**Background**

An online appliance brand wants a robot vacuum and mop with a docking station. It is for homes with both hard floors and carpet. The station charges the robot, empties its dust, washes and dries its mop and refills its water, so the owner steps in only now and then. Everything ships by parcel, and each return costs more than the margin on several sales.

**Goals**

- Clean under furniture with 110 mm clearance. The robot's body is at most 400 mm across.
- At least 20 kPa suction, with noise that people can stay in the room with.
- Mop right up to the skirting on at least one side. Carry the wet mop at least 8 mm above carpet.
- The robot holds at least 220 ml of dust and 130 ml of water.
- The station holds at least 3.5 l of clean water, 2.7 l of dirty water and 2 l of dust. Nobody touches the dust.
- Wash the mop with water at 60 °C, then dry it with warm air.
- A hand fits into both water tanks for cleaning. Owners change wearing parts with a screwdriver at most.

**Constraints**

- 200,000 sets a year, sold at about 900 euros; factory cost at most 280 euros.
- Station at most 470 mm wide, 500 mm deep and 490 mm high. Robot and station together at most 16 kg.
- 230 V, at most 1,100 W, from a standard lead with a C13 connector.
- Household appliance safety to IEC 60335-1 and 60335-2-2.
- Survives parcel drops from 800 mm in its box.
- The maker is a contract appliance firm. It and its suppliers cover plastics, rubber, sheet metal, wire, castings, machined and headed metal, painting, plating, printing, textiles, circuit boards and final assembly. Motors, pumps, cells and sensors are bought.

## Design

**What the limits mean in loads**

I allow 4.4 kg for the robot and 10 kg for the station. With water, dust and wet pads the robot is about 4.65 kg, or 46 N. The hard cases are the dock's ramp, a stalled mop, suction on the dust box and a full tank hanging from its handle.

**Fitting water, dust and robot into one footprint**

1. *The station is a tower.* The robot parks at the bottom and the machinery stands on a frame above it. A dust drawer opens to the front, and two tanks lift out behind. Tanks on either side of the robot would get (470 - 351) / 2 = 59.5 mm each at the widest station allowed. Walls take about 12 of that, and a hand cannot wipe so narrow a slot. Both tanks on one side would save height, which the brief does not need. The tower is 425 wide and 453 deep.

2. *The robot has no turret.* A spinning lidar stands about 20 above the lid, which leaves 90 for the body. The mop lifts alone reach 85.6, and deck and top come above them. A solid-state lidar and two cameras sit in the nose instead, and the robot is 98.5 high over its keys.

3. *Dust goes into a bag.* A bagless bin would cost less to run, but the owner would meet the dust. The bought bag is rated at 2.4 l, and the drawer lets it open to about 2.1.

**Reaching the skirting and crossing carpet**

4. *There are two spinning pads of 132, and the right one swings.* Fixed, its edge stops 175.5 - (68 + 66) = 41.5 inside the body's side. Its gear case therefore turns 60 degrees about its own motor, and the pad then passes the side by about 9. The right side brush swings the same way. A torque limiter slips at 0.08 x 5 = 0.4 N m, or 8 N at the 50.4 arm, so a knock folds the arm instead of breaking teeth.

5. *Each pad rises 10 on a sliding hexagon.* A cam lifts it against a spring that gives 6 N with the pad down and 9.9 N raised. The pad starts pressed 1 into the floor, so it clears by 9. Lifting the whole body would need more height and a larger motor.

**One gear train for eight drives**

6. Wheels, brushes, mops and rollers share one motor pinion, two cluster gears and one output tooth form. That is 1.6 million gear trains a year, so the moulds pay back quickly; this choice serves the cost aim. Three stages give (44/12)² x 33/9 = 49.3, and two give 13.4. The last stage has module 0.8 instead of 0.6 on the same 16.8 centres. At 0.3 N m a tooth carries 0.3 / 0.0132 = 23 N, or about 23 / (5.2 x 0.8 x 0.3) = 18 MPa. A stalled wheel, at 0.6, doubles both. Acetal yields at about 65, so the teeth survive a stall; their wear is to be tested.

7. With 93% efficiency a stage, the axes stand as follows:
   - Wheels: 8 mN m x 49.3 x 0.8 = 0.32 N m each. Rated at 0.3, two can push with 17 N. Their springs keep about 17 N on the tyres, which at a friction of 0.7 pass on 12. The ramp takes 46 x 0.083 = 3.8 N and starting at 0.5 m/s² takes 2.3 N. Two stopped pads would drag with about 9.6 N. With the start that makes 11.9, too near 12, so the pads must spin before the wheels start, and grip on wet floors is to be tested.
   - Mops: 0.25 N m rated. 6 N x 0.8 friction x 44 mm = 0.21.
   - Rollers: 0.065 N m rated. 3 N of carpet drag at 18 mm is 0.054.
   - Side brushes: 0.08 N m rated, against an estimated 0.05.
   - Mop lifts: 0.08 N m rated. 8 N at mid-stroke x 5 mm = 0.04 before friction.
   - Roller lift: the same motor, with less to lift.
   - Swing arms: 0.35 N m rated. A stopped pad drags with 4.8 N at a mean of 62 mm from the pivot, which takes 0.30.

8. *Bearings differ.* Wheels and brushes turn slowly and run in sintered bushes. The rollers, at 1,000 rpm, have ball bearings. So do the mops, whose gear hub of 8 is hollow for the spindle. If the two wheels carry everything, the 5 mm axle sees 23 N x 15.6 / 12.3 = 29 MPa at the bush next to the wheel.

9. *Each wheel module swings on a pin.* A spring of 17.5 N on a 31 lever presses the tyre down with 17.5 x 31 / 71.4 = 7.6 N, plus the module's own weight. The wheel can drop 30.

**Air, hot water and 1,100 W**

10. The robot's fan is bought as one balanced unit, because its rim runs at 184 m/s. A baffled chamber behind it and a muffler on the station's motor cut noise.

11. At 20 kPa the dust box's roof carries 0.272 x 0.121 x 20,000 = 658 N, so roof and floor have ribs and a front beam. These are meant to keep the bend within 1.5, which a suction test must show. The full clean tank's water, 40 N, hangs from a bar 14 wide and 6 thick over a span of 75. Even with free ends that is 40 x 75 / 4 / 84 = 9 MPa. A bar of 3.8 would see 22, and a jerk doubles that, past the 30 or so at which PP yields. The thicker bar sees about 20 in a jerk, the tank's own weight included, and leaves 20 mm for the fingers.

12. Heater (1,000 W) and suction motor (600 W) together would break the power limit, so the control board locks them against each other. Washing goes in doses of 120 ml. Heating one from 15 to 60 °C takes 0.12 x 4,186 x 45 = 22.6 kJ, or 23 s.

13. All wash water leaves through a sieve tray that lifts out, so hair stays where the owner can reach it.

**How the pieces are made**

- Shells, frames, cases and gears are injection moulded. Walls are mostly 1.6 to 3.5, with draft along each mould's opening. Screw bosses are cored where tall. Many clips are formed through slots, which saves side cores.
- Materials: ABS for covers, V0 grade around the mains; PC-ABS for the chassis; PP for the water tanks and the wash tray; glass-filled nylon for gear cases; acetal for cluster gears and sliding parts.
- Tyres, roller sleeves, mounts and seals are moulded rubber or silicone. Gaskets, pads and the rollers' felt seals are die cut.
- Shafts are cold headed, because turning wastes time and steel at this volume. Mop spindles are sawn hexagon bar.
- The camera carrier is die-cast zinc: it is rigid, spreads heat and puts weight on the caster. The heat sink is die-cast aluminium. Charging contacts are stamped bronze, nickel plated. The four circuit boards are FR4, reflowed.
- Bought: motors, pumps, heaters, supply, battery, sensors, optics, filter, bag, valves, bearings and screws.

**Leads and hoses**

- Leads have loops at the wheel and arm pivots. On the main board the pump, light and key plugs each have an empty way, so they do not fit sockets with other supply pins.
- Water hoses are silicone, and most of their tails are barbed. An overflow takes spilt tank water to the sump.

**Assembly and service**

1. Build and close the gear cases.
2. Fit sensors, caster, wheels and roller module to the chassis, then brush and mop drives.
3. Add fan, tank, pump, main board and cameras; battery from below.
4. Close with deck, rear shell and bumper. Add bin, top, brushes and pads.
5. On the station's base fit tray, contacts, liner, supply and frame. Machinery, boards, duct, dust box and motor follow.
6. Fit front shell, tank shelf and back shell, then add tanks, lid, drawer and ramp.

Pads peel off, rollers come out behind a clipped guard, and bin and filter lift out. A side brush has one screw.

**Check against the brief**

- Robot: 351 across and 98.5 high. Met.
- Station: 425 x 453 and under 440 high. Met. The lid lifts off: it stands on the back shell's rim, and four fins inside the rim keep it in place. On a hinge it would stay open by itself only if the station stood 65 off the wall. Nearer, it could fall on hands at the tanks.
- Mass: 14.4 kg by allowance, to be tested on the scales.
- Robot's dust about 250 ml, water about 150 ml up to its overflow. Met.
- Station: 3.96 l clean; about 3.05 l dirty when the sensor trips. Met. Dust: the bag opens to 198.5 x 111.4 x 97 inside, or 2.1 l. A soft bag rounds its corners, so 2 l isn't shown yet; if a filling test falls short, drawer and bag must grow. An open collar can spill as it is pulled off, so the bag's collar has a flap that the suction opens and that shuts itself, at a slightly higher price. Whether all dust stays inside during a change is to be tested.
- Suction: estimated 25 kPa. To be tested, as is noise.
- Mopping to the skirting: met on the right. Pad 9 above the floor: met where the tyres sink in by no more than 1. Deeper carpet: missed, as 2 of sink leaves only 7. How far the tyres sink there is to be tested, and the cam's throw must grow by half of any sink beyond 1. Raised, the pad's hub already stops 0.7 below its gear and the spindle 0.7 below its cap, so gear case and cap must move up too, which may make the robot taller. The model doesn't have this longer lift yet, and that holds up its release.
- Washing at 60 °C and drying: to be tested.
- Hand access: hatches of 110 x 64, where a flat hand needs about 100 x 55. Met. Wearing parts: met.
- 230 V and C13 lead: met, with an angled plug. Power: heater, pumps and valve add up to 1,028 W, and the supply loses about 28 / 0.88 - 28 = 4. With charging it would be 1,088 W, and the supply alone would lose the other 88 / 0.88 - 88 = 12, so the control board pauses charging while the heater runs. The whole draw must still be measured.
- IEC 60335: to be tested. Parcel drops: to be tested; the ramp unhooks, which makes the packed station about 45 shallower.
- 200,000 a year: moulds and presses suit it, but cavities, cycle times and assembly hours must still be worked out. Cost: not costed; it must be set against the 280 euros before release. The shared gears, brushed motors, headed shafts and clips serve it.

Weak spots still open:

- The emptying duct under the robot is only about 10 high at its inlet, so it may clog. Its cover unscrews. If trials with hair and fluff block it, the duct must become deeper.
- The caster is 19 in diameter, which limits square-edged sills. If it balks at carpet edges in trials, it must grow.
- Little weight lies ahead of the axle, so acceleration is held to 0.5 m/s².
- If the robot comes out lighter than allowed, the wheel springs take a larger share and the pads press less. The springs must then be matched to the weighed robot.

design.py (build123d, millimetres) builds the pieces and their assembly, and ends with product, the parts list, where each made piece names the folder of its shop programs. Its other words: bodies: what moves as one, the first standing still; joins: how the copies of a body hold; joints: a tree, each at 0 in the pose drawn; stops: copies that meet at the end of a range; couples: gears, screws, belts and cables; followers: pushed along until they touch; springs: their two ends; cables: drawn only; order: each copy with the way it comes from, and how far; show: about six seconds of the product at work; bends: pressed aside as the other moves; limbs: a latch, tab or flap that bends as part of its piece; carries: the load of its use; yearly: how many are made in a year; spec: the ratings, loads, sizes and flows of such a product; drives: what moves each axis; tools: tool points with their payload. Part 1 of 5:

FILE: design.py
"""Robot vacuum and mop, parked in its washing and emptying station."""

import functools
import math
from bisect import bisect
from itertools import accumulate

from build123d import *


DRAFT, FINE_DRAFT = 1.0, 0.6
PILOT = {2.2: 1.7, 2.9: 2.3, 3.5: 2.8}  # ISO 7049 tapping screws
CLEAR = {1.6: 1.8, 2.2: 2.5, 2.5: 2.8, 2.9: 3.3, 3: 3.3, 3.5: 3.9}
BOSS = {2.2: 5.4, 2.9: 6.8, 3.5: 8.0}
KNURL_HOLE = 2.96  # for knurled pins of 3
HOSE_D = {2.5: 4, 4: 6, 6: 9, 12: 15}  # silicone hose: its bore, and its outside
TAIL, BARB = {2.5: (3.1, 1.3, 7), 4: (4.7, 2.8, 8), 6: (7, 5, 10), 12: (13.2, 10.4, 12)}, 0.2  # the tail for each bore: outside, bore, length

# Station skin: it is widest at y = 0, where its two shells meet.
HALF_WIDTH, WAIST_Z, HEIGHT, CROWN_Z = 212.5, 132, 440, 435
SIDE_TUCK, SIDE_LEAN, SIDE_TAPER, SKIN_DRAFT = 5, 29, 7, 0.02
FACE_Y, FACE_LEAN, FACE_BOW, FACE_CROWN = 198, 77, 49, 34
BACK_BULGE, BACK_CROWN, BACK_TUCK, BACK_Y = 248, 54, 19, 234
ROOF_CROWN, ROOF_FRONT_FALL, ROOF_BACK_FALL = 12, 160, 4
SIDE_R, ROOF_R, BACK_R = 70, 75, 70
SKIN_WALL, SEAM = 3.5, 0.6
ARCH = [(-67, 15), (-124, 96), (-166, 148)]  # the mouth's edge from the side: y, z
FOOT_Z = 20  # where the front shell's lower edge meets the back shell
LID_Y, LID_Z, LID_R = 31, 371, 10
PANEL_X, PANEL_Z0, PANEL_Z1, PANEL_R, SCOOP_Z, SCOOP_R, SCOOP_CORNER = 147, 170, 297, 17, 313, 730, 25
TAB_X, TAB_H = 34, 11
RAMP_Y, RAMP_LIP, HOOK_X0, HOOK_X1 = -82, 1.6, 48, 77
RAMP_EDGE = [(200.5, RAMP_Y), (196.5, -113), (190, -135), (172, -165), (148, -187), (120, -202), (86, -210), (0, -213)]
TRACK_X0, TRACK_X1, TRACK_PITCH, LANE_X, LANE_Y = 97, 149, 10, 38, -152
RAMP_MARGIN = [(181, RAMP_Y), (189.5, -136), (215, -136), (215, RAMP_Y)]  # the ramp rises a little toward its sides
GUIDE_X0, GUIDE_X1, GUIDE_Y, GUIDE_Z = 172, 189, -62, 31.5
GUIDE_LENGTH, GUIDE_ROLLER, GUIDE_ROLLERS, CHOCK = 68, (13, 7.4, 15.6), [(-181.8, -6), (181.8, -6)], 1.5

# Robot: its own frame has z = 0 under the wheels and the axle at y = 0. It stands nose down on the station's floor.
DOCK_Y, DOCK_Z, DOCK_TILT = -24, 14, 1.5
ROBOT = Pos(0, DOCK_Y, DOCK_Z) * Rot(DOCK_TILT, 0, 0)
RADIUS, SKIRT_Z, BEAD_Z, SHELL_WALL = 175.5, 26, 31, 2.2
FLANK = [(175.0, BEAD_Z), (174.8, 41), (174.5, 51), (174.05, 62), (173.2, 71.5), (170, 82.5), (164.8, 90.3), (158.5, 95), (150, 98)]  # r, z
RIM_R, RIM_Z, BUMPER_END, SHELL_START, BUMP, BUMP_TURN = 141.5, 95.5, 8, 12, 3, 0.7
NOTCH_ANGLE, NOTCH_LOW, NOTCH_HIGH, NOTCH_Z = 39.5, 46, 35, 44.5
WINDOW_X, WINDOW_Z0, WINDOW_Z1, WINDOW_R, WINDOW_CORNER = 54, 50, 86.5, 165.5, 8
RECESS_X, RECESS_Z0, RECESS_Z1 = 73, 44.5, 90
LENS_X, LENS_Z, LED_Z, LED_PITCH, LIDAR_X, LIDAR_Z0, LIDAR_Z1 = 28, 76, 59.5, 4.8, 18, 68, 84
TOP_R, TOP_Z, TOP_WALL = 138, 95.4, 2.4
KEYS, KEY_LENGTH, KEY_WIDTH = [(35, -95), (58, -95)], 18, 8
FLOOR_Z, FLOOR_TOP, CHASSIS_R = 21.5, 24.5, 169
DECK_Z, DECK_TOP, DECK_R = 86.5, 89.5, 150
CASTER_Y, CASTER_TRAIL, CASTER_D = -128, 6.5, 19
BELLY_X, BELLY_Y0, BELLY_Y1, BELLY_Z = 64, -106, -36, 11
DIMPLE, DIMPLE_WIDTH, DIMPLE_DEPTH = [(32, -153), (27, -146)], 16, 1.2  # an oval on either side of the caster

# Gears: one pinion, two clusters and one wheel serve all eight gear cases
MODULE, PINION, WHEEL, SECTOR, SHIFT, BACKLASH = 0.6, 12, 44, 60, 0.33, 0.1
LAST_MODULE, LAST_PINION, LAST_WHEEL, LAST_SHIFT, LAST_FACE = 0.8, 9, 33, 0.4, 5.2  # the last stage has coarser teeth on the same centres
STAGE = MODULE * (PINION + WHEEL) / 2
LAST_STEP = LAST_FACE + 0.4
SECTOR_CENTRES = MODULE * (PINION + SECTOR) / 2
REACH = 3 * STAGE
CASE_R, CASE_WALL, GEAR_Z, GEAR_STEP, GEAR_FACE, OUTPUT_FACE = 16.2, 1.6, 2.6, 4.6, 3.5, 4
EARS = {3: [(3, 18.5), (12, -18.5), (40, -18.5)], 2: [(3, 18.5), (14, -18.5)]}
SHAFT_D, COLLAR_D, GEAR_PIN_D, BUSH_SEAT = 5, 6, 2, 7.92
CAM_R, CAM_THROW, CAM_FACE = 8, 5, 3.5
N20_LENGTH, N20_SHAFT, N20_LONG_SHAFT, N20_HOLES = 24, 9, 16, 4.5
PINION_FACE, PINION_HUB, LIMITER = 4.2, (5.8, 4.8, 2.5), (10, 6.6)

# Wheels
WHEEL_D, WHEEL_X, WHEEL_WIDTH, WHEEL_CASE_X, WHEEL_PIVOT, WHEEL_DROP = 70, 119.5, 18, 149, 21, 25
HORN, HORN_EYE, STRUT, SPRING_X, SPRING_POST_Y = 31, 7, 15, 139.6, -3
HOUSING_SCREWS = [(160, -12), (142, 28), (101, -28.5)]

# Side brushes; the right one swings about its motor
BRUSH_AT, BRUSH_HEADING, BRUSH_Z, BRUSH_SWING, GUARD_BOSS = (108, -95), 38.5, 25.2, 60, 125
BRUSH_PIVOT = (BRUSH_AT[0] - REACH * math.cos(math.radians(BRUSH_HEADING)), BRUSH_AT[1] - REACH * math.sin(math.radians(BRUSH_HEADING)))
LEG = [(7, 18), (14, 18), (22, 16.2), (29, 12.6), (35, 8.5)]  # r, z
TUFT = [LEG[-1], (44, 3.6), (54, 1), (66, 0.8), (77, 1)]
LEG_ANGLES = {"right": 193, "left": 341}

# Mops; the right one swings about its motor
MOP_AT, MOP_HEADING, MOP_Z, MOP_SWING, PAD_D, PAD_T, DISC_Z = (68, 97), 124.5, 30, 60, 132, 5, 4
MOP_PIVOT = (MOP_AT[0] - REACH * math.cos(math.radians(MOP_HEADING)), MOP_AT[1] - REACH * math.sin(math.radians(MOP_HEADING)))
HEX, SPINDLE_Z0, HEAD_Z, HEAD_FLANGE, CAP_Z, MOP_BEARINGS = 5, 5, 65, 1.5, 83.8, (-9.5, -3.2)
LIFT_Z, LIFT_X, LIFT_POSTS = HEAD_Z - MOP_Z - CAM_R + CAM_THROW, 37.8, [(27, -9.8), (27, 9.8)]
SWING_ANGLE, BRACKET_Z, BRACKET_POSTS = -91, 23, [(-24, -10), (6, -33)]

# Rollers
ROLLER_Y, ROLLER_D, ROLLER_END, ROLLER_GAP, TROUGH_R, TROUGH_Z = 3, 36, 86, 16, 19.5, 6
ROLLER_PIVOT, ROLLER_PIVOT_X, ROLLER_CAM, LUG_Z = (30, 44), 60, (-36.5, 38.5), 41.5
HOOD_X, HOOD_Y, HOOD_Z = 26, 35.5, 54
GUARD_LATCHES, LATCH_OUT, LATCH_Z, NOSE = [(-62, -1), (62, -1), (-36, 1), (36, 1)], 23, 14, (-32, 9)  # x, and front or back

# Air, water and electrics in the robot
BIN_X, BIN_Y0, BIN_Y1, BIN_TOP, BIN_WALL = 49, 38, 95, 91, 1.8
FILTER, FILTER_Y = (92, 8, 61), 85.6
FAN_X, FAN_Z, FAN_HALF, FAN_Y, FAN_JOINT, FAN_BACK, CRADLE_Y = 43, (FLOOR_TOP + DECK_Z) / 2, 28, 97.5, 112, 148, 124
TANK_PLAN = [(135, 33), (163, 33), (152, 67), (134.5, 97.5), (111, 123.5), (82, 145), (71, 135), (124, 58), (135, 46)]  # holds 160 ml
TANK_Z0, TANK_Z1, TANK_SCREWS = 24.5, 83, [(140, 62), (96, 121)]
TANK_PORTS, TANK_PORT_X, STANDPIPE = [(128, 29.5), (128, 74)], 74, (110, 105)  # outlet and filler: y, z
PUMP_AT, PUMP_HIGH, NOZZLES, DRIP_R = (57, 143), 36, [(60, 57), (-86, 134)], 41
BATTERY_X, BATTERY_Y0, BATTERY_Y1, BATTERY_Z0, BATTERY_Z1 = 38, -99, -54, 14, 59
BOARD_X, BOARD_Y0, BOARD_Y1, BOARD_Z = 84, -92, -22, 65
BOARD_POSTS = [(x, y) for x in (-72, 72) for y in (-80, -34)]
MODULE_AT, MODULE_SIDE, SINK, SINK_LEGS = (16, -58), 34, (-28, 64, -78, -38), [(x, y) for x in (-24, 60) for y in (-74, -42)]
KEY_BOARD_Z, KEY_SCREWS, SPEAKER_AT = DECK_Z - 10.9, [(30, -108), (63, -108)], (-45, -62)
FRONT_POSTS, REAR_POSTS = [(-30, -112), (14, -112)], [(123, 47), (54, 120), (-54, 120), (-123, 47)]
BUMPER_TABS, TAB_Z, BUMPER_SPRINGS, BUMPER_SPRING_Z = [(0, -131), (123, -45), (-123, -45)], 89.7, (-14, 14), 34.5
MAGNETS = [(0, -104), (104, 0), (-104, 0)]
CAMERA_Y, CAMERA_FOOT_Z, CAMERA_POSTS, BEZEL_SCREWS = -141, 46, [(-22, -132), (22, -132)], [(-33, 58), (33, 58)]
BELLY_SCREWS = [(x, y) for x in (-48, 48) for y in (-86, -60)]
CONTACT_X, CONTACT_Y, CONTACT_Z, CONTACT_FOOT, CONTACT_HIGH, CONTACT_HOLE, CONTACT_T, VALVE_Z = 22, 175, 32, 18, 20, 13, 0.4, 36
CLIFF_SENSORS = [(-DIMPLE[0][0], DIMPLE[0][1]), DIMPLE[0], (-135, -87), (135, -87)]
SWITCHES = [(-50, -153), (50, -153), (-84, -74), (-66, 121)]  # bumper, twice; brush arm home; mop arm home
DROP_SENSOR, CARPET_SENSOR, DOCK_SENSOR, BIN_SENSOR, WALL_SENSOR = (146, 13), (42, -116), (-36, 156), (-56.5, 64), (-153, 45)
SENSOR, KERB, FLAG_GAP = (10, 6, 7), 3, BUMP + 0.6  # a sensor that looks sideways does so with a long face, over its kerb

# Inside the station
BASE_WALL, BASIN_Y, BASIN_R, BASIN_Z = 3.2, MOP_AT[1] + DOCK_Y, 70, 7
LINER_Y, LINER_WALL, LINER_POSTS, LINER_SCREWS = 157, 3.0, [(x, y) for x in (-120, 120) for y in (-50, 60)], [(-160, 153), (-33.5, 166), (33.5, 166)]
DUCT_PLAN = [(-34, -42), (142, -42), (167, -17), (167, 14), (182, 34), (182, 140), (134, 202), (84, 202), (84, 164), (118, 152), (144, 118), (144, 34), (112, -0.8), (-34, -0.8)]
COVER_SCREWS = [(-38, -21), (30, -46), (130, -46), (186, 50), (186, 125), (108, 206), (80, 183), (120, 14)]
DUCT_AT, DUCT_ROOF, COVER_T = (102, 184), 2.4, 1.8
DRAIN_AT, SPILL_AT, SUMP_Y, SUMP_R, SUMP_Z, SIEVE_SLOT = (0, 192), (21, 192), 112, 15, 3.2, 1.2
CUP_X, CUP_HALF, CUP_Y0, CUP_Y1, JET_Z, BEACON_Z = 50, 11, 141, 155, 29, 95
JETS = [s * CUP_X + d for s in (-1, 1) for d in (-6, 6)]
VENTS, VENT_HALF, VENT_Z, DRYER_AT, DRYER_OUTLETS = [(-73, 169.5), (73, 169.5)], 10, 36, (-141, 146), [(-135, 168), (-114, 169)]
LEAF_WIDTH, LEAF_T, LEAF_FOOT, LEAF_HOLE, LEAF_RISE, LEAF_TIP, LEAF_Z = 10, 0.6, 16, 10.5, 40.5, 6, 22.5
LEAF_BENDS, LEAF_FREE = [(83, 1.5), (45, 3)], 5.5  # angle and inside radius; unloaded, its nose stands 4 further out
FRAME_Z, FRAME_TOP, SHELF_Z, SHELF_TOP = 151.5, 155, 255.5, 259
SHELF_POSTS, WELL_TOP, OVERFLOW_AT = [(-174, 47), (174, 47), (-140, 190), (140, 190)], 360, (32, 160)
SENSOR_HOLE, SENSOR_LENGTH, LEVEL_SENSORS, TANK_SENSOR, BAG_SENSOR = 14, 12, [(-149, 276), (110, 400)], (60, 330), (60, 200)  # clean tank low, dirty tank full: x, z
BACK_SCREWS, WALL_PAD, MAINS_AT, MAINS_Y = [(x, z) for x in (-60, 30) for z in (32, 172)], (0, 215), (54, 222), BACK_Y - 21
BOX_X, BOX_Y0, BOX_Y1, BOX_Z0, BOX_Z1, BOX_WALL = 136, -91, 30, 174, 282, 3.0
FACE_SCREWS = [(x, z) for x in (-158, 158) for z in (218, 275)]
BOX_FEET, BOX_RIBS, BOX_BEAM = [(x, y) for x in (-143.5, 143.5) for y in (-75, 15)], range(-119, 120, 34), 22
PANEL_SOCKET, PANEL_PLAY = 10.6, 1
DRAWER_Y, PANEL_POSTS, INLET_AT = -96.7, [(x, z) for x in (-100, 100) for z in (200, 262)], (DUCT_AT[0], 232)
DRAWER_MAGNETS = [(-100, 238), (55, 238)]
DUCT_D, DUCT_WALL, DUCT_BEND, CARTRIDGE_X, DETERGENT_Z = 33, 2, 45, -103.7, 190
MOTOR_AT, MOTOR_D, MOUNTS_Y, MUFFLER_X, MUFFLER_Y0, MUFFLER_Y1, MUFFLER_Z = (-35, 202), 82, (52, 122), 52, 44, 214, 252
MUFFLER_SCREWS = [(MOTOR_AT[0] + s * (MUFFLER_X + 6), y) for s in (-1, 1) for y in (80, 175)]
TANK_WALL, TANK_FLOOR, TANK_CROWN = 2.6, SHELF_TOP + 3.2, 413
TANK_CORNER, TANK_SHOULDER = (67, 76), (31, 21)  # the rear corner's cut, and how far a lid draws in under the station's roof: in x and y
TANK_Y0, TANK_Y1, TANK_TOP, TANK_SPLIT, TANK_SIDE = 38, 221, 385, 15.5, 170  # they hold 4 and 3.2 l
WELL_SENSOR_Y = TANK_Y0 - 1.4
WALL_Y, LID_FEET, LID_FINS = BACK_Y + 6, (50, 195), [(70, LID_Z), (180, LID_Z - 1.1)]  # the lid's feet: y; its fins: y, and the rim's level there
ADD, CUT = Mode.ADD, Mode.SUBTRACT


# ---------------------------------------------------------------- sketches and features


def rect(x0, x1, y0, y1, r=0):
    with BuildSketch() as s:
        with Locations(((x0 + x1) / 2, (y0 + y1) / 2)):
            RectangleRounded(abs(x1 - x0), abs(y1 - y0), r) if r else Rectangle(abs(x1 - x0), abs(y1 - y0))
    return s.sketch


def poly(points, r=0):
    area = sum(a[0] * b[1] - a[1] * b[0] for a, b in zip(points, [*points[1:], points[0]]))
    with BuildSketch() as s:
        Polygon(*(points if area > 0 else points[::-1]), align=None)
        if r:
            fillet(s.vertices(), r)
    return s.sketch


def discs(points, d):
    with BuildSketch() as s:
        with Locations(*points):
            Circle(d / 2)
    return s.sketch


def slot(a, b, width):
    with BuildSketch() as s:
        with Locations(((a[0] + b[0]) / 2, (a[1] + b[1]) / 2)):
            SlotCenterToCenter(math.dist(a, b), width, rotation=math.degrees(math.atan2(b[1] - a[1], b[0] - a[0])))
    return s.sketch


def hexagon(across_flats):
    with BuildSketch() as s:
        RegularPolygon(across_flats / 2, 6, major_radius=False)
    return s.sketch


def polar(r, degrees, about=(0, 0)):
    return (about[0] + r * math.cos(math.radians(degrees)), about[1] + r * math.sin(math.radians(degrees)))


def both(points):
    return [(s * x, y) for s in (1, -1) for x, y in points]


def inset(sketch, amount):
    return Face(sketch.faces()[0].outer_wire().offset_2d(-amount))


def prisms(sketches, root, tip, draft=DRAFT, on=Plane.XY):
    """Solids from the level root to the level tip of a plane, narrowing toward the tip."""
    out = []
    for sketch in sketches if isinstance(sketches, list) else [sketches]:
        for face in sketch.faces():
            face = face if face.normal_at().Z > 0 else -face
            solid = Solid.extrude_taper(face, (0, 0, abs(tip - root)), draft) if draft else Solid.extrude(face, (0, 0, abs(tip - root)))
            out.append((solid if tip > root else solid.mirror(Plane.XY)).moved(on.location * Pos(0, 0, root)))
    return out


def draw(sketches, root, tip, mode=ADD, draft=DRAFT, on=Plane.XY):
    """A drafted pad, rib or pocket."""
    add(prisms(sketches, root, tip, draft, on), mode=mode)


def straight(sketches, root, tip, mode=ADD, on=Plane.XY):
    draw(sketches, root, tip, mode, 0, on)


def cones(points, d, root, tip, draft=DRAFT, on=Plane.XY):
    high, way = abs(tip - root), (0, 0, 1 if tip > root else -1)
    planes = [Plane((x, y, root), x_dir=(0.6, 0.8, 0), z_dir=way) for x, y in points]
    return [(Solid.make_cone(d / 2, d / 2 - high * math.tan(math.radians(draft)), high, p) if draft else Solid.make_cylinder(d / 2, high, p)).moved(on.location) for p in planes]


def pegs(points, d, root, tip, mode=ADD, draft=DRAFT, on=Plane.XY):
    add(cones(points, d, root, tip, draft, on), mode=mode)


def rods(points, d, root, tip, on=Plane.XY):
    pegs(points, d, root, tip, ADD, 0, on)


def holes(points, d, root, tip, on=Plane.XY):
    pegs(points, d, root, tip, CUT, 0, on)


def seats(points, d, floor, mouth, lead=0.4):
    """Bores with a lead-in chamfer at their mouth."""
    holes(points, d, floor, mouth)
    pegs(points, d + 2 * lead, mouth, mouth + math.copysign(lead, floor - mouth), CUT, 45)


def posts(points, far, near, top, screw=2.9, on=Plane.XY, wide=None):
    """Screw bosses on a wall that lies between the levels far and near. Tall ones are cored from the far side."""
    way, high, slope = math.copysign(1, top - near), abs(top - near), math.tan(math.radians(FINE_DRAFT))
    grip, wide = 3.2 * screw, wide or BOSS[screw]
    pegs(points, wide + 2 * (high + 0.3) * slope, near - way * 0.3, top, ADD, FINE_DRAFT, on)
    if high > grip + 3:
        core = cones(points, wide - 3.2 + 2 * abs(top - way * grip - far) * slope, far, top - way * grip, FINE_DRAFT, on)
        add(core + cones(points, PILOT[screw], top - way * (grip + 1), top, 0, on), mode=CUT)
    else:
        holes(points, PILOT[screw], far, top, on)


def hose_tails(points, hose, root, way, on=Plane.XY):
    """Tails for hose of that bore, from the level root; way is 1 or -1."""
    return cones(points, TAIL[hose][0], root, root + way * TAIL[hose][2], FINE_DRAFT, on)


def barbs(points, hose, root, way, on=Plane.XY):
    """The barb of each such tail."""
    d, _, long = TAIL[hose]
    back, tip = root + way * (long - 2.5), root + way * (long - 0.3)
    wide = d - 2 * (long - 2.5) * math.tan(math.radians(FINE_DRAFT)) + 2 * BARB
    return [a - b for a, b in zip(cones(points, wide, back, tip, 8, on), cones(points, d - 1, back, tip, 0, on))]


def lathe(profile, mode=ADD, at=Location(), degrees=360):
    """Revolves an outline of (r, z) about z."""
    add(Solid.revolve((Plane.XZ * poly(profile)).faces()[0], degrees, Axis.Z).moved(at), mode=mode)


def cuboid(x0, x1, y0, y1, z0, z1):
    return Solid.make_box(abs(x1 - x0), abs(y1 - y0), abs(z1 - z0), Plane((min(x0, x1), min(y0, y1), min(z0, z1))))


def notches(spans, y0, y1, mouth, floor, lean=2):
    """Cutters for slots in a wall that runs along x: each is widest at its mouth."""
    d = abs(floor - mouth) * math.tan(math.radians(lean))
    return prisms([poly([(a, mouth), (b, mouth), (b - d, floor), (a + d, floor)]) for a, b in spans], -y1, -y0, 0, Plane.XZ)


ACROSS = Plane.YZ  # sketches of (y, z), levels along x
FACING = Plane.XZ  # sketches of (x, z), levels along -y


def teeth(count, shift, spanning=None, module=MODULE):
    """Involute outline with a tooth on +x; spanning = (first, last) gives those teeth only, as a sector."""
    pitch, angle = module * count / 2, math.radians(20)
    base, tip, root = pitch * math.cos(angle), pitch + module * (1 + shift) - 0.05, pitch - module * (1.25 - shift)
    involute = lambda r: math.tan(a := math.acos(min(base / r, 1))) - a
    half = lambda r: math.degrees((module * (math.pi / 2 + 2 * shift * math.tan(angle)) - BACKLASH / 2) / 2 / pitch + involute(pitch) - involute(r))
    radii, step = (root, (max(root, base) + tip) / 2, tip), 360 / count
    numbers = range(spanning[0], spanning[1] + 1) if spanning else range(count)
    flanks = [[polar(r, k * step + s * half(r)) for r in radii[::-s]] for k in numbers for s in (-1, 1)]
    edges = [Edge.make_three_point_arc(*flank) for flank in flanks] + [Edge.make_line(a[-1], b[0]) for a, b in zip(flanks, flanks[1:])]
    closing = [flanks[-1][-1], *([(0, 0)] if spanning else []), flanks[0][0]]
    return Face(Wire(edges + [Edge.make_line(a, b) for a, b in zip(closing, closing[1:])]))


def zero(f, low, high):
    """Where f rises through nought between low and high."""
    for _ in range(26):
        low, high = (low, mid) if f(mid := (low + high) / 2) > 0 else (mid, high)
    return low


# ---------------------------------------------------------------- the station's skin


def skin_level(x, y, z):
    """Nought on the skin: sides, roof, face and back, blended by their corner radii."""
    low, up, high = max(WAIST_Z - z, 0) / WAIST_Z, max(z - WAIST_Z, 0) / (HEIGHT - WAIST_Z), z / HEIGHT
    out, deep = (x / HALF_WIDTH) ** 2, (y / HALF_WIDTH) ** 2
    side = HALF_WIDTH - SIDE_TUCK * low**2 - SIDE_LEAN * up**2 - SIDE_TAPER * deep * (y > 0) - SKIN_DRAFT * abs(y)
    roof = CROWN_Z - ROOF_CROWN * out - (ROOF_BACK_FALL if y > 0 else ROOF_FRONT_FALL) * deep - SKIN_DRAFT * abs(y)
    if y > 0:
        end = max((y - BACK_BULGE + (BACK_CROWN + BACK_TUCK * low**6) * out) / BACK_R + 1, 0)
    else:
        end = y / max(FACE_Y - FACE_LEAN * high - FACE_BOW * high**2 - FACE_CROWN * out, 10)
    return math.hypot(max((abs(x) - side) / SIDE_R + 1, 0), max((z - roof) / ROOF_R + 1, 0), end) - 1


def skin_distance(x, y, z):
    level, e = skin_level(x, y, z), 0.01
    slope = math.hypot(skin_level(x + e, y, z) - level, skin_level(x, y + math.copysign(e, y or -1), z) - level, skin_level(x, y, z + e) - level) / e
    return level / max(slope, 1e-6)


def skin_hit(start, way, depth, reach=480):
    """The point on a ray at that depth under the skin."""
    at = lambda t: [s + t * w for s, w in zip(start, way)]
    t = zero(lambda t: skin_level(*at(t)), 0, reach)
    return Vector(*at(zero(lambda t: skin_distance(*at(t)) + depth, max(t - 12 * depth - 1, 0), t + 1) if depth else t))


def arch(points):
    """A curve through the points of its right half, from the foot to the crown."""
    points = [*points, *(Vector(-p.X, p.Y, p.Z) for p in points[-2::-1])]
    return Edge.make_spline(points, parameters=list(range(len(points))))


def closed(curve):
    return Wire([curve, Edge.make_line(curve @ 1, curve @ 0)])


def skin_section(y, depth, floor=-4):
    wide, high = skin_hit((0, y, floor), (1, 0, 0), depth).X, skin_hit((0, y, floor), (0, 0, 1), depth).Z - floor
    ways = [Vector(wide * math.cos(a := k * math.pi / 80), 0, high * math.sin(a)).normalized() for k in range(41)]
    fine = [skin_hit((0, y, floor), tuple(w), 0) for w in ways]
    run = [0, *accumulate((b - a).length for a, b in zip(fine, fine[1:]))]
    spots = [(min(bisect(run, s := run[-1] * k / 20) - 1, 39), s) for k in range(21)]
    aims = [fine[i] + (fine[i + 1] - fine[i]) * ((s - run[i]) / (run[i + 1] - run[i])) - Vector(0, y, floor) for i, s in spots]
    return arch([skin_hit((0, y, floor), tuple(a.normalized()), depth) for a in aims])


FRONT_ROWS = (0, -14, -28, -42, -55, -67, -78, -88, -97, -105, -113, -121, -129, -137, -145, -153, -161, -168, -175)
BACK_ROWS = (0, 20, 40, 60, 80, 100, 120, 138, 154, 168, 181, 193, 203, 211, 218, 224, 229.5, BACK_Y)


@functools.cache
def skin_body(rows, depth):
    """All that lies that deep under the skin, lofted through the front's or the back's rows."""
    return Solid.make_loft([closed(skin_section(y * (1 - depth / BACK_Y) if y > 0 else y, depth, -4 - depth)) for y in rows])


@functools.cache
def skin_wall(rows):
    return skin_body(rows, 0) - skin_body(rows, SKIN_WALL)


def skin_plan(z, depth, y0):
    """The outline at the level z, from y0 round the back."""
    back = BACK_Y - depth
    corner = skin_hit((0, back, z), (1, 0, 0), depth)
    last = math.degrees(math.atan2(back - y0, corner.X))
    half = [(p.X, p.Y) for p in (skin_hit((0, y0, z), (*polar(1, last * k / 9), 0), depth, 330) for k in range(10))]
    right, left = half, [(-x, y) for x, y in half[::-1]]
    arcs = [Edge.make_three_point_arc(*side[k : k + 3]) for side in (right[1:], left) for k in range(0, 7, 2)]
    lines = [Edge.make_line(a, b) for a, b in ((right[0], right[1]), (right[-1], left[0]), (left[-2], left[-1]), (left[-1], right[0]))]
    return Face(Wire(arcs + lines))


def lap(outer, inner):
    """The band of the shells' joint between two depths."""
    return Face(closed(skin_section(0, outer, 24))) - Face(closed(skin_section(0, inner, 20)))


def mouth_cut():
    """What the arch takes away, seen from the side."""
    with BuildSketch() as s:
        with BuildLine():
            ThreePointArc(*ARCH)
            Polyline(ARCH[-1], (-200, 188), (-200, -20), (10, -20), (10, FOOT_Z + 0.75), ARCH[0])
        make_face()
    return prisms(s.sketch, -230, 230, 0, ACROSS)


def panel_outline(grow, top=PANEL_Z1):
    return rect(-PANEL_X - grow, PANEL_X + grow, PANEL_Z0 - grow, top + grow, PANEL_R + grow)


def panel_pocket(grow):
    """The panel's opening, with the finger scoop that slopes into its top."""
    face_y = skin_hit((0, 0, SCOOP_Z), (0, -1, 0), 0).Y
    cone = Solid.make_cone(SCOOP_R - 60, SCOOP_R + 90, 150, Plane((0, face_y + SCOOP_R, SCOOP_Z + 1.4 * grow - 60), x_dir=(0, 1, 0)))
    wide = PANEL_X + 1.6 + grow
    outline = panel_outline(1.6 + grow, PANEL_Z1 - 8) + rect(-wide, wide, PANEL_Z0 + 20, SCOOP_Z + 1.2 + grow, SCOOP_CORNER + grow)
    return prisms(outline, 185, 80, FINE_DRAFT, FACING)[0] - cone


def lid_cut(grow):
    """What the lid takes of the back, seen from the side."""
    y, z = LID_Y - grow, LID_Z - grow
    with BuildSketch() as s:
        Polygon((y, z + 1), (270, z - 1.5), (270, 460), (y, 460), align=None)
        fillet(s.vertices().sort_by_distance((y, z, 0))[0], LID_R + grow)
    return prisms(s.sketch, -230, 230, 0, ACROSS)


def make_front_shell():
    with BuildPart() as p:
        add(skin_wall(FRONT_ROWS))
        within = skin_body(FRONT_ROWS, SKIN_WALL / 2)
        add((panel_pocket(2.6) & cuboid(-170, 170, -200, BOX_Y0 - 1.5, 150, 330)) & within)  # the drawer's surround
        add([post & within for post in cones(FACE_SCREWS, 9, 150, -BOX_Y0, DRAFT, FACING)])
        holes(FACE_SCREWS, PILOT[2.9], -BOX_Y0, -BOX_Y0 + 9, FACING)
        add(panel_pocket(0), mode=CUT)
        add(mouth_cut(), mode=CUT)
        add(Solid.extrude(lap(1.7, 6).faces()[0], (0, -3, 0)), mode=CUT)  # rebate for the back shell
    return p.part


def make_back_shell():
    with BuildPart() as p:
        add(skin_wall(BACK_ROWS))
        add(Solid.extrude((lap(1.9, 3.3) - cuboid(-230, 230, -1, 1, 0, 26)).faces()[0], (0, -2.7, 0)))
        add(lid_cut(SEAM) + prisms(poly([(-10, 0), (260, 2.6), (260, -20), (-10, -20)]), -230, 230, 0, ACROSS), mode=CUT)
        pegs([WALL_PAD], 40, -(BACK_Y - 1), -WALL_Y, draft=20, on=FACING)  # keeps the exhaust off the wall
        pegs([WALL_PAD], 35, -(BACK_Y - SKIN_WALL), -(WALL_Y - SKIN_WALL), CUT, 20, FACING)
        pegs(BACK_SCREWS, 13, -(BACK_Y - 1), -(BACK_Y - 8), on=FACING)  # screw wells
        pegs(BACK_SCREWS, 8.4, -BACK_Y, -(BACK_Y - 5.5), CUT, on=FACING)
        holes(BACK_SCREWS, CLEAR[3.5], -BACK_Y, -(BACK_Y - 9), FACING)
        straight([rect(x - 2, x + 2, 60, 130, 1.9) for x in range(-64, 1, 8)], -BACK_Y, -(BACK_Y - 4), CUT, FACING)  # exhaust
        draw(Pos(*MAINS_AT) * rect(-21.5, 21.5, -42, 18, 6), -(BACK_Y - 1), -(MAINS_Y - SKIN_WALL), on=FACING)  # room for an angled C13 plug
        draw(Pos(*MAINS_AT) * rect(-18.3, 18.3, -38.8, 14.8, 3), -BACK_Y, -MAINS_Y, CUT, on=FACING)
        straight(Pos(*MAINS_AT) * rect(-13.6, 13.6, -10.1, 10.1, 2), -MAINS_Y, -(MAINS_Y - 4), CUT, FACING)  # IEC 60320 C14 inlet
    return p.part


def make_station_lid():
    with BuildPart() as p:  # it lifts off
        add(skin_wall(BACK_ROWS))
        feet = [lid_cut(SEAM)[0] & cuboid(-220, 220, y, y + 12, LID_Z - 5, LID_Z + 5) for y in LID_FEET]  # they bridge the seam and stand on the back shell's rim
        add(lid_cut(0)[0].fuse(*feet), mode=Mode.INTERSECT)
        draw(rect(-32, 32, LID_Y - 12, LID_Y + 16, 10), 420, HEIGHT, CUT, -4)  # finger notch
        edges = [(y, skin_hit((0, y, z), (1, 0, 0), SKIN_WALL + 0.2).X) for y, z in LID_FINS]
        fins = [rect(s * (x - 8), s * x, y - 2.2, y) for y, x in edges for s in (-1, 1)]  # they hang inside the back shell's rim; the rear ones, at its corners, also stop the lid from sliding back
        add([fin & skin_body(BACK_ROWS, SKIN_WALL / 2) for fin in prisms(fins, LID_Z + 21, LID_Z - 7, FINE_DRAFT)])
    return p.part


def tab_outline(grow):
    return poly([(-TAB_X - 1 - grow, PANEL_Z0 - 8), (TAB_X + 1 + grow, PANEL_Z0 - 8), (TAB_X + grow, PANEL_Z0 + TAB_H + grow), (-TAB_X - grow, PANEL_Z0 + TAB_H + grow)], 4 + grow)


def make_front_panel():
    with BuildPart() as p:
        draw(panel_outline(0.4), 100, 175, draft=FINE_DRAFT, on=FACING)
        add(skin_wall(FRONT_ROWS), mode=Mode.INTERSECT)
        bores = [cones([at], PANEL_SOCKET + PANEL_PLAY * (k % 2), -DRAWER_Y, 155, FINE_DRAFT, FACING)[0] for k, at in enumerate(PANEL_POSTS)]
        x, z = PANEL_POSTS[2]  # one round socket and one oblong socket place the panel; the upper two have play
        bores[2] = prisms(slot((x - PANEL_PLAY / 2, z), (x + PANEL_PLAY / 2, z), PANEL_SOCKET), -DRAWER_Y, 155, FINE_DRAFT, FACING)[0]
        tubes = [a - b for a, b in zip(cones(PANEL_POSTS, 15.4, 155, -DRAWER_Y, FINE_DRAFT, FACING), bores)]
        add([tube & skin_body(FRONT_ROWS, SKIN_WALL / 2) for tube in tubes])
        draw(tab_outline(0.3), 165, 150, CUT, on=FACING)
    return p.part


def make_panel_tab():
    with BuildPart() as p:
        draw(tab_outline(0) & rect(-50, 50, PANEL_Z0 + 1, PANEL_Z1), 150, 165, on=FACING)
        add(skin_wall(FRONT_ROWS).moved(Pos(0, -0.6, 0)), mode=Mode.INTERSECT)
    return p.part


def mouth_point(degrees, depth):
    """Where the arch's edge lies that deep under the skin."""
    (ya, za), (yb, zb), (yc, zc) = ARCH
    y_at = lambda z: ya * (z - zb) * (z - zc) / (za - zb) / (za - zc) + yb * (z - za) * (z - zc) / (zb - za) / (zb - zc) + yc * (z - za) * (z - zb) / (zc - za) / (zc - zb)
    at = lambda t: ((xz := polar(t, degrees, (0, 6)))[0], y_at(xz[1]), xz[1])
    return Vector(*at(zero(lambda t: skin_distance(*at(t)) + depth, 110, 215)))


@functools.cache
def tunnel(depth):
    """The dock's room: it runs back from the arch, falling a little, and clears the robot's shoulder by 2."""
    mouth = [mouth_point(a, depth) for a in (0, 6, 12, 18, 24, 30, 36, 43, 51, 60, 69, 79, 90)]
    along = lambda p, y: Vector(p.X, y, 6 + (p.Z - 6) * (1 - (y - p.Y) * 0.0001))
    plan = rect(depth - 222, 222 - depth, -300, LINER_Y + SKIN_WALL + LINER_WALL + 0.5 - depth, 115 - depth)
    return Solid.make_loft([closed(arch([along(p, y) for p in mouth])) for y in (-185, 175)], True) & prisms(plan, 0, 170, DRAFT)[0]


def floor_level(y):
    return DOCK_Z + (y - DOCK_Y) * math.tan(math.radians(DOCK_TILT))


def under_floor(drop=0):
    return prisms(poly([(-260, floor_level(-260) - drop), (260, floor_level(260) - drop), (260, -30), (-260, -30)]), -240, 240, 0, ACROSS)[0]


def ramp_level(y):
    return RAMP_LIP + (floor_level(RAMP_Y) - RAMP_LIP) * (y - RAMP_EDGE[-1][1]) / (RAMP_Y - RAMP_EDGE[-1][1])


def ramp_slope(drop):
    front = RAMP_EDGE[-1][1]
    return prisms(poly([(front - 5, ramp_level(front - 5) - drop), (RAMP_Y + 5, ramp_level(RAMP_Y + 5) - drop), (RAMP_Y + 5, -9), (front - 5, -9)]), -220, 220, 0, ACROSS)[0]


def ramp_room(drop):
    """All that lies that far under the ramp's top, with the raised lane for the caster."""
    front = RAMP_EDGE[-1][1]
    rows = [(front + 2, ramp_level(front + 2) - 0.1), (LANE_Y, floor_level(LANE_Y) - 0.15), (RAMP_Y - 1, floor_level(RAMP_Y - 1))]
    lane = [Wire.make_polygon([(s * x, y, z - drop - fall) for s, x, fall in ((-1, LANE_X + 28, 6), (-1, LANE_X, 0), (1, LANE_X, 0), (1, LANE_X + 28, 6))]) for y, z in rows]
    return ramp_slope(drop) + Solid.make_loft(lane, True)


def track_ribs(rows, level):
    """Saw teeth across both wheel tracks."""
    shapes = [poly([(y - 3.5, level(y - 3.5) + 0.1), (y - 3.5, level(y) + 2), (y + 3.5, level(y) + 2), (y + 3.5, level(y + 3.5) + 0.1), (y + 2.4, level(y + 2.4) - 1)]) for y in rows]
    return [rib for s in (-1, 1) for rib in prisms(shapes, s * TRACK_X0, s * TRACK_X1, 0, ACROSS)]


def make_ramp():
    with BuildPart() as p:
        with BuildSketch(mode=Mode.PRIVATE) as plan:
            with BuildLine():
                edge = [(x, min(y, RAMP_Y - 0.4)) for x, y in RAMP_EDGE]
                edge += [(-x, y) for x, y in edge[-2::-1]]
                for k in range(0, 6, 2):
                    ThreePointArc(*edge[k : k + 3])
                    ThreePointArc(*edge[k + 8 : k + 11])
                ThreePointArc(*edge[6:9])
                Line(edge[-1], edge[0])
            make_face()
        outline = plan.sketch.faces()[0].outer_wire()
        add(Solid.make_loft([outline, outline.scale(0.997, about=(0, RAMP_Y - 60, 0)).moved(Pos(0, 0, 14))], True))
        margins = [prisms(poly([(s * x, y) for x, y in RAMP_MARGIN]), 0, 15)[0] & ramp_slope(-0.5) for s in (-1, 1)]
        add(ramp_room(0).fuse(*margins), mode=Mode.INTERSECT)
        ribs = [rect(x - 1, x + 1, -220, -80) for x in range(-168, 169, 48)] + [rect(-210, 210, y - 1, y + 1) for y in (-129, -108)]
        bays = (inset(plan.sketch, 2.6) & rect(-210, 210, -180, 0)) - ribs
        add([bay & ramp_room(2.8) for bay in prisms(bays, -1, 15)], mode=CUT)  # ribbed underneath
        add(track_ribs(range(-90, -185, -TRACK_PITCH), ramp_level), mode=CUT)
        straight([rect(s * HOOK_X0, s * HOOK_X1, RAMP_Y - 1.5, RAMP_Y + 6.2) for s in (-1, 1)], 0, 2.4)  # hooks under the base
        draw([rect(s * HOOK_X0, s * HOOK_X1, RAMP_Y + BASE_WALL + 0.3, RAMP_Y + 6.2) for s in (-1, 1)], 2.4, 7)
    return p.part


# ---------------------------------------------------------------- the robot's skin


def flank_profile(filled=False):
    """The section of bumper and rear shell; filled, all that they enclose."""
    inner = [(RADIUS - SHELL_WALL - 0.3, SKIRT_Z), (172.65, 40), (172.3, 51), (171.85, 62), (171, 71.2), (168, 81.6), (163.3, 88.7), (157.5, 93), (150, 95.7)]
    with BuildSketch(Plane.XZ) as s:
        with BuildLine():
            Spline(*FLANK)
            Polyline((RADIUS, SKIRT_Z), (RADIUS - 0.08, BEAD_Z - 0.4), FLANK[0])
            if filled:
                Polyline(FLANK[-1], (0, FLANK[-1][1]), (0, SKIRT_Z), (RADIUS, SKIRT_Z))
            else:
                Spline(*inner)
                Line(inner[0], (RADIUS, SKIRT_Z))
                Polyline(FLANK[-1], (RIM_R, RIM_Z), (RIM_R + 0.05, RIM_Z - SHELL_WALL), inner[-1])
        make_face()
    return s.sketch.faces()[0]


def half_shell(y, way):
    """The ring of the flank, cut off at y."""
    add(Solid.revolve(flank_profile(), 200, Axis.Z).rotate(Axis.Z, 80 - 90 * way))
    straight(poly([(y, 20), (y + way * 1.0, 100), (-way * 60, 100), (-way * 60, 20)]), -190, 190, CUT, ACROSS)


def rim_tabs(points):
    """Tabs that step down from the rim and lie on the deck."""
    for x, y in points:
        on = Plane.XY.rotated((0, 0, math.degrees(math.atan2(y, x))))
        draw(rect(math.hypot(x, y) - 8, RIM_R + 1.9, -9, 9, 1), TAB_Z, TAB_Z + 2, on=on)
        draw(rect(RIM_R - 0.3, RIM_R + 1.8, -8.9, 8.9), TAB_Z + 2, RIM_Z - 0.6, on=on)


def window_outline(grow=0, play=0):
    return rect(-WINDOW_X - grow - play, WINDOW_X + grow + play, WINDOW_Z0 - grow, WINDOW_Z1 + grow, WINDOW_CORNER + grow)


def wrapped(outline, r, y=None):
    """An outline of (x, z) laid on the cylinder of radius r, or flat at y."""
    place = lambda v: (v.X, y or -math.sqrt(r * r - v.X**2), v.Y)
    return Wire([Edge.make_spline([place(e @ (k / 4)) for k in range(5)]) for e in outline.faces()[0].outer_wire().order_edges()])


def recess_cutter():
    """The bevelled recess and the window at its bottom."""
    mouth = rect(-RECESS_X - 3, RECESS_X + 3, RECESS_Z0 - 2, RECESS_Z1 + 1, 10)
    return Solid.make_loft([wrapped(mouth, 0, -200), wrapped(mouth, RADIUS + 1.5), wrapped(window_outline(0.5, 0.4), WINDOW_R - 0.5), wrapped(window_outline(0.3, 0.4), 0, -143)], True)


def notch_cutter(grow):
    outline = poly([(-NOTCH_LOW - 5 - grow, SKIRT_Z - 8), (NOTCH_LOW + 5 + grow, SKIRT_Z - 8), (NOTCH_HIGH + grow * 0.6, NOTCH_Z + grow), (-NOTCH_HIGH - grow * 0.6, NOTCH_Z + grow)], 4 + grow / 2)
    return prisms(outline, 150, 190, 0, FACING)[0].rotate(Axis.Z, -NOTCH_ANGLE)


def make_bumper(window=True):
    with BuildPart() as p:
        half_shell(BUMPER_END, -1)
        bead = Solid.revolve((Plane.XZ * poly([(174, BEAD_Z - 1), (RADIUS - 0.12, BEAD_Z - 1), (RADIUS - 0.45, 52), (174, 52)])).faces()[0], 60, Axis.Z).rotate(Axis.Z, 200)
        add(bead & notch_cutter(3.5))
        add(notch_cutter(0), mode=CUT)
        rows = [(RECESS_Z0 - 4, RECESS_X - 3, 173.6), (WINDOW_Z0 - 1.5, RECESS_X, WINDOW_R - 2), (RECESS_Z1 + 1.5, RECESS_X + 1, WINDOW_R - 3.5)]
        backing = []
        for z, x, r in rows:
            edge, end = (WINDOW_X + 2, -math.sqrt(r * r - (WINDOW_X + 2) ** 2), z), (x + 2, -math.sqrt(174**2 - (x + 2) ** 2), z)
            flip = lambda q: (-q[0], *q[1:])
            backing.append(Wire([Edge.make_three_point_arc(flip(edge), (0, -r, z), edge), *Wire.make_polygon([edge, end, (x + 2, -190, z), (-x - 2, -190, z), flip(end), flip(edge)], close=False).edges()]))
        add(Solid.make_loft(backing, True) & Solid.revolve(flank_profile(True), 90, Axis.Z).rotate(Axis.Z, 225).moved(Pos(0, 1, -0.3)))
        rim_tabs(BUMPER_TABS)
        straight(slot(BUMPER_TABS[0], (0, BUMPER_TABS[0][1] - BUMP), 5.4), TAB_Z, TAB_Z + 2, CUT)
        straight([rect(x - 3.9, x + 3.9, y - BUMP - 2.7, y + 2.7, 2.5) for x, y in BUMPER_TABS[1:]], TAB_Z, TAB_Z + 2, CUT)  # a knock from the side turns it about the front bush
        draw([rect(x - 4, x + 4, -173.4, -171) for x in BUMPER_SPRINGS], RECESS_Z0 - 0.5, BUMPER_SPRING_Z - 4, draft=FINE_DRAFT)  # spring seats
        for x, y in SWITCHES[:2]:  # a flag closes on each bump switch
            face, skin = y - SENSOR[1] / 2 - FLAG_GAP, -math.sqrt((RADIUS - SHELL_WALL) ** 2 - x * x)
            draw(rect(x - 4, x + 4, face - 1.5, face + 0.2) + rect(x - 0.8, x + 0.8, skin - 0.5, face), RECESS_Z0 + 2.5, FLOOR_TOP + KERB + 0.5, draft=FINE_DRAFT)
        if window:
            add(recess_cutter(), mode=CUT)
    return p.part


def make_rear_shell():
    with BuildPart() as p:
        half_shell(SHELL_START, 1)
        rim_tabs(REAR_POSTS)
        holes(REAR_POSTS, CLEAR[2.2], TAB_Z, TAB_Z + 2)
        draw([rect(s * CONTACT_X - 4, s * CONTACT_X + 4, 171.6, CONTACT_Y - CONTACT_T - 0.05) for s in (-1, 1)], CONTACT_Z, CONTACT_Z + CONTACT_HIGH, draft=FINE_DRAFT)  # backs the contacts
        add(notches([(s * CONTACT_X - 6.5, s * CONTACT_X + 6.5) for s in (-1, 1)], 160, 180, SKIRT_Z - 1, CONTACT_Z + 2), mode=CUT)
        add([cutter.rotate(Axis.Z, 90) for cutter in notches([(WALL_SENSOR[1] - 5, WALL_SENSOR[1] + 5)], 160, 180, SKIRT_Z - 1, FLOOR_TOP + 9)], mode=CUT)  # the wall sensor looks out here
        add(notches([(-7, 7)], 160, 180, SKIRT_Z - 1, VALVE_Z + 7), mode=CUT)
        add(notches([(x - 2, x + 2) for x in range(-84, -35, 8)], 140, 180, SKIRT_Z - 1, 46), mode=CUT)  # exhaust
    return p.part


def key_outlines(grow):
    return [slot((x - (KEY_LENGTH - KEY_WIDTH) / 2, y), (x + (KEY_LENGTH - KEY_WIDTH) / 2, y), KEY_WIDTH + 2 * grow) for x, y in KEYS]


def make_clear_top():
    with BuildPart() as p:
        top = TOP_Z + TOP_WALL
        lathe([(0, TOP_Z), (TOP_R - 1.6, TOP_Z), (TOP_R - 1.5, TOP_Z - 2), (TOP_R, TOP_Z - 2), (TOP_R - 0.1, top - 0.8), (TOP_R - 1.5, top), (0, top)])
        straight(key_outlines(0.7), TOP_Z, top, CUT)
        rods(MAGNETS, 9, TOP_Z, TOP_Z - 3)
        seats(MAGNETS, 6.1, TOP_Z, TOP_Z - 3, 0.3)
    return p.part

def funnel(side, grow):
    mouth = rect(side * (LIDAR_X + 3.2 - grow), side * (WINDOW_X - 3 + grow), WINDOW_Z0 + 3 - grow, WINDOW_Z1 - 2.5 + grow, 4 + grow)
    throat = rect(side * (LENS_X - 6.4 - grow), side * (LENS_X + 6.6 + grow), LENS_Z - 6.6 - grow, LENS_Z + 6.4 + grow, 3 + grow)
    front = rect(side * (LIDAR_X + 3 - grow), side * (WINDOW_X - 2.6 + grow), WINDOW_Z0 + 2.6 - grow, WINDOW_Z1 - 2.2 + grow, 4 + grow)
    return Solid.make_loft([wrapped(front, 0, -172), wrapped(mouth, WINDOW_R - 0.4 - grow), wrapped(throat, 0, -153 + grow)], True)


def make_camera_bezel():
    with BuildPart() as p:
        front, back = Solid.make_cylinder(WINDOW_R, 100), Solid.make_cylinder(WINDOW_R - 1.6, 100)
        draw(window_outline(), 151, 170, draft=FINE_DRAFT, on=FACING)
        add(prisms(window_outline(-1.4), 150, 170, FINE_DRAFT, FACING)[0] & back, mode=CUT)
        add([funnel(side, 1.3) for side in (-1, 1)])
        draw(rect(-17.5, 17.5, LED_Z - 6, LED_Z + 6.5, 2), 165, 158, on=FACING)
        pegs(BEZEL_SCREWS, 5.6, 159, -CAMERA_Y, draft=FINE_DRAFT, on=FACING)
        add(front, mode=Mode.INTERSECT)
        add([funnel(side, 0) for side in (-1, 1)], mode=CUT)
        pegs(BEZEL_SCREWS, PILOT[2.2] + 0.08, -CAMERA_Y, -CAMERA_Y + 9, CUT, FINE_DRAFT, FACING)
        holes([(-LENS_X, LENS_Z), (LENS_X, LENS_Z)], 12.2, 150, 154, FACING)
        straight(rect(-LIDAR_X - 0.2, LIDAR_X + 0.2, LIDAR_Z0 - 0.2, LIDAR_Z1 + 0.2, 2), 158, 170, CUT, FACING)
        draw(rect(-16.3, 16.3, LED_Z - 4.9, LED_Z + 4.9, 1.5), 167, 157, CUT, 3, FACING)
    return p.part


def ribbon(line, thick0, thick1):
    """A strip along a curve, from one thickness to another."""
    path = Edge.make_spline([Vector(*q) for q in line])
    side = lambda s: [path @ (k / 6) + Vector(-(path % (k / 6)).Y, (path % (k / 6)).X) * (s * (thick0 + (thick1 - thick0) * k / 6) / 2) for k in range(7)]
    upper, lower = side(1), side(-1)
    return Face(Wire([Edge.make_spline(upper), Edge.make_line(upper[-1], lower[-1]), Edge.make_spline(lower[::-1]), Edge.make_line(lower[0], upper[0])]))


def make_brush_hub():
    with BuildPart() as p:
        with BuildSketch(Plane.XZ):
            with BuildLine():
                ThreePointArc((14, 20.5), (12.4, 15.4), (8, 12.6))
                Polyline((8, 12.6), (2.9, 12.6), (2.9, 14.6), (0, 14.6), (0, 20.5), (14, 20.5))
            make_face()
        revolve(axis=Axis.Z)
        straight(hexagon(4.24), 20.5, 15.85, CUT)
        holes([(0, 0)], CLEAR[2.5], 14, 17)
        for k in range(3):
            on = Plane.XY.rotated((0, 0, 120 * k))
            draw(rect(LEG[0][0] - 0.1, 16, -2.45, 2.45), 20.5, 15.7, CUT, FINE_DRAFT, on)
            draw(poly([polar(5.2, 45), polar(11.6, 26), polar(11.8, 60), polar(11.6, 94), polar(5.2, 75)]), 20.5, 15.8, CUT, 4, on)
    return p.part


def make_brush_leg():
    with BuildPart() as p:
        straight(ribbon(LEG, 4.6, 4.2), -2.5, 2.5, on=FACING)
        straight(ribbon([(31.2, 11.1), (33.1, 9.8), (35.8, 7.95)], 2.4, 2.4), -2.5, 2.5, CUT, FACING)  # grips the bristles
    return p.part


def make_bristle_tuft():
    with BuildPart() as p:
        straight(ribbon([(31.3, 11.03), *TUFT], 2.4, 2.4), -1.9, 1.9, on=FACING)
    return p.part


def make_caster_cowl(bored=True):
    with BuildPart() as p:
        low, high = 5.6, FLOOR_Z - 0.3
        ring = lambda d, y, z: Wire.make_circle(d / 2, Plane((0, y, z)))
        add(Solid.make_loft([ring(29.5, CASTER_TRAIL - 1, low), ring(43, 0, high)]))
        add(Solid.make_loft([ring(27, CASTER_TRAIL - 1.5, low + 2), ring(39, 0, high)]), mode=CUT)
        draw(rect(-9.6, 9.6, CASTER_TRAIL - 12, CASTER_TRAIL + 12, 5.5), low + 1.5, high)
        draw(rect(-7.9, 7.9, CASTER_TRAIL - 10.4, CASTER_TRAIL + 10.4, 3.5), low, CASTER_D + 0.7, CUT)
        pegs([(0, 0)], 7.8, high, 34.2, draft=FINE_DRAFT)  # the stem
        pegs([(0, 0)], PILOT[2.9] + 0.1, 34.2, high, CUT, FINE_DRAFT)
        if bored:
            holes([(CASTER_TRAIL, CASTER_D / 2)], KNURL_HOLE, -30, 30, ACROSS)
    return p.part


def make_caster_roller():
    with BuildPart() as p:
        r = CASTER_D / 2
        with BuildSketch(Plane.XZ):
            with BuildLine():
                ThreePointArc((r, 0), (r - 0.4, 3.6), (r - 1.8, 7.2))
                Polyline((r - 1.8, 7.2), (6, 7.2), (5.8, 1), (3.7, 1), (3.5, 7.4), (1.6, 7.4), (1.6, 0), (r, 0))
            make_face()
        revolve(axis=Axis.Z)
        mirror(about=Plane.XY)
    return p.part


def make_bottom_cover():
    with BuildPart() as p:
        draw(rect(-BELLY_X, BELLY_X, BELLY_Y0, BELLY_Y1, 16), FLOOR_Z, BELLY_Z, draft=24)
        draw(rect(-BELLY_X + 2.2, BELLY_X - 2.2, BELLY_Y0 + 2.2, BELLY_Y1 - 2.2, 13.8), FLOOR_Z, BELLY_Z + 2, CUT, 24)
        pegs(BELLY_SCREWS, 10.4, BELLY_Z + 1, FLOOR_Z)
        pegs(BELLY_SCREWS, 6.8, BELLY_Z, FLOOR_Z - 2, CUT)
        holes(BELLY_SCREWS, CLEAR[2.9], BELLY_Z, FLOOR_Z)
        straight([rect(x - 0.7, x + 0.7, BATTERY_Y0 + 2, BATTERY_Y1 - 2) for x in (-25, 0, 25)], BELLY_Z + 1, BATTERY_Z0)
    return p.part


# ---------------------------------------------------------------- gears, cases and shafts
# A gear case has its motor on its own z axis and its output on +x; z = 0 is its underside.


def split_level(stages):
    return GEAR_Z + stages * GEAR_STEP


def d_bore(d, flat):
    return discs([(0, 0)], d) & rect(-d, d, -d, flat - d / 2)


def make_motor_pinion():
    with BuildPart() as p:
        straight(teeth(PINION, SHIFT), 0, PINION_FACE)
        seats([(0, 0)], 1.98, 0, PINION_FACE, 0.3)
    return p.part


def pinion_hub(grow=0):
    d, flats, _ = PINION_HUB
    return discs([(0, 0)], d + grow) & rect(-d, d, -(flats + grow) / 2, (flats + grow) / 2)


def make_swing_pinion():
    with BuildPart() as p:  # it is free on its shaft, and a torque limiter drives its hub
        straight(teeth(PINION, SHIFT), 0, PINION_FACE)
        straight(pinion_hub(), PINION_FACE, PINION_FACE + PINION_HUB[2])
        holes([(0, 0)], 3.1, 0, PINION_FACE + PINION_HUB[2])
    return p.part


def make_cluster_gear():
    with BuildPart() as p:
        straight(teeth(PINION, SHIFT), 0, GEAR_STEP)
        straight(teeth(WHEEL, -SHIFT), GEAR_STEP, GEAR_STEP + GEAR_FACE)
        lathe([(3.4, GEAR_STEP + GEAR_FACE), (3.5, GEAR_STEP + 2), (10.3, GEAR_STEP + 2), (10.4, GEAR_STEP + GEAR_FACE)], CUT)
        seats([(0, 0)], GEAR_PIN_D + 0.2, GEAR_STEP + GEAR_FACE, 0, 0.3)
    return p.part


def make_last_cluster_gear():
    with BuildPart() as p:
        straight(teeth(LAST_PINION, LAST_SHIFT, module=LAST_MODULE), 0, LAST_STEP)
        straight(teeth(WHEEL, -SHIFT), LAST_STEP, GEAR_STEP + GEAR_FACE)
        seats([(0, 0)], GEAR_PIN_D + 0.2, GEAR_STEP + GEAR_FACE, 0, 0.3)
    return p.part


def output_wheel():
    straight(teeth(LAST_WHEEL, -LAST_SHIFT, module=LAST_MODULE), 0, LAST_FACE)
    lathe([(0, LAST_FACE), (0, OUTPUT_FACE), (5.2, OUTPUT_FACE), (5.3, 2.2), (9.6, 2.2), (9.7, LAST_FACE)], CUT)


def make_output_gear():
    with BuildPart() as p:
        output_wheel()
        seats([(0, 0)], SHAFT_D - 0.05, 0, OUTPUT_FACE, 0.3)
    return p.part


def make_mop_gear():
    with BuildPart() as p:
        output_wheel()
        rods([(0, 0)], 10, 0, -0.8)
        rods([(0, 0)], 8.04, -0.8, MOP_BEARINGS[0] - GEAR_Z)  # runs in two 688 bearings
        draw(hexagon(HEX + 0.3), MOP_BEARINGS[0] - GEAR_Z, -3, CUT, FINE_DRAFT), draw(hexagon(HEX + 0.3), OUTPUT_FACE, -3, CUT, FINE_DRAFT)
    return p.part


def make_lift_cam():
    with BuildPart() as p:
        rods([(0, -CAM_THROW)], 2 * CAM_R, 0, CAM_FACE)
        pegs([(0, -CAM_THROW - 2)], 7, CAM_FACE, 1.6, CUT)
        straight(d_bore(3.08, 2.58), 0, CAM_FACE, CUT)
    return p.part


def gear_case(stages, seat_d, seat_floor, boss_d):
    top, out = split_level(stages), (stages * STAGE, 0)
    draw(slot((0, 0), out, 2 * CASE_R), top, 0, draft=FINE_DRAFT)
    pegs(EARS[stages], 6.2, top, 0, draft=FINE_DRAFT)
    draw(slot((0, 0), out, 2 * (CASE_R - CASE_WALL)), top, CASE_WALL, CUT, FINE_DRAFT)
    for mouth in (0, top):
        pegs(EARS[stages], PILOT[2.2] + 0.08, mouth, top / 2, CUT, FINE_DRAFT)
    for k in range(1, stages):
        floor = GEAR_Z + (stages - 1 - k) * GEAR_STEP - 0.2
        pegs([(k * STAGE, 0)], 5, CASE_WALL, floor)
        seats([(k * STAGE, 0)], GEAR_PIN_D - 0.02, 1, floor, 0.3)
    pegs([out], boss_d, CASE_WALL, seat_floor - 1.3)
    seats([out], seat_d, seat_floor, CASE_WALL)
    holes([out], seat_d - 2.4, seat_floor - 1.3, seat_floor)


def pivot_spigot():
    pegs([(0, 0)], 8, 0, -3, draft=FINE_DRAFT)
    pegs([(0, 0)], 4.6, -3, 0, CUT)


def make_brush_case():
    with BuildPart() as p:
        gear_case(3, BUSH_SEAT, -2.6, 11.6)
        pivot_spigot()
        lathe([(12.6, 0), (12.7, -4.2), (14, -4.2), (14.3, 0)], at=Pos(REACH, 0))  # hair guard over the brush's hub
        pegs([polar(13.6, GUARD_BOSS, (REACH, 0))], 4.4, 0, -4.2, draft=3)
    return p.part


def make_mop_case():
    with BuildPart() as p:
        low, high = MOP_BEARINGS
        gear_case(3, 16.1, high, 20)  # 688 bearings, bonded in from each side
        lathe([(8.05, low + 5), (9.89, low + 5), (9.8, low), (8.45, low), (8.05, low + 0.4)], at=Pos(REACH, 0))
        pivot_spigot()
    return p.part


def make_roller_case():
    with BuildPart() as p:
        gear_case(2, 11.08, -2.6, 14.6)  # 685 bearing, bonded in
    return p.part
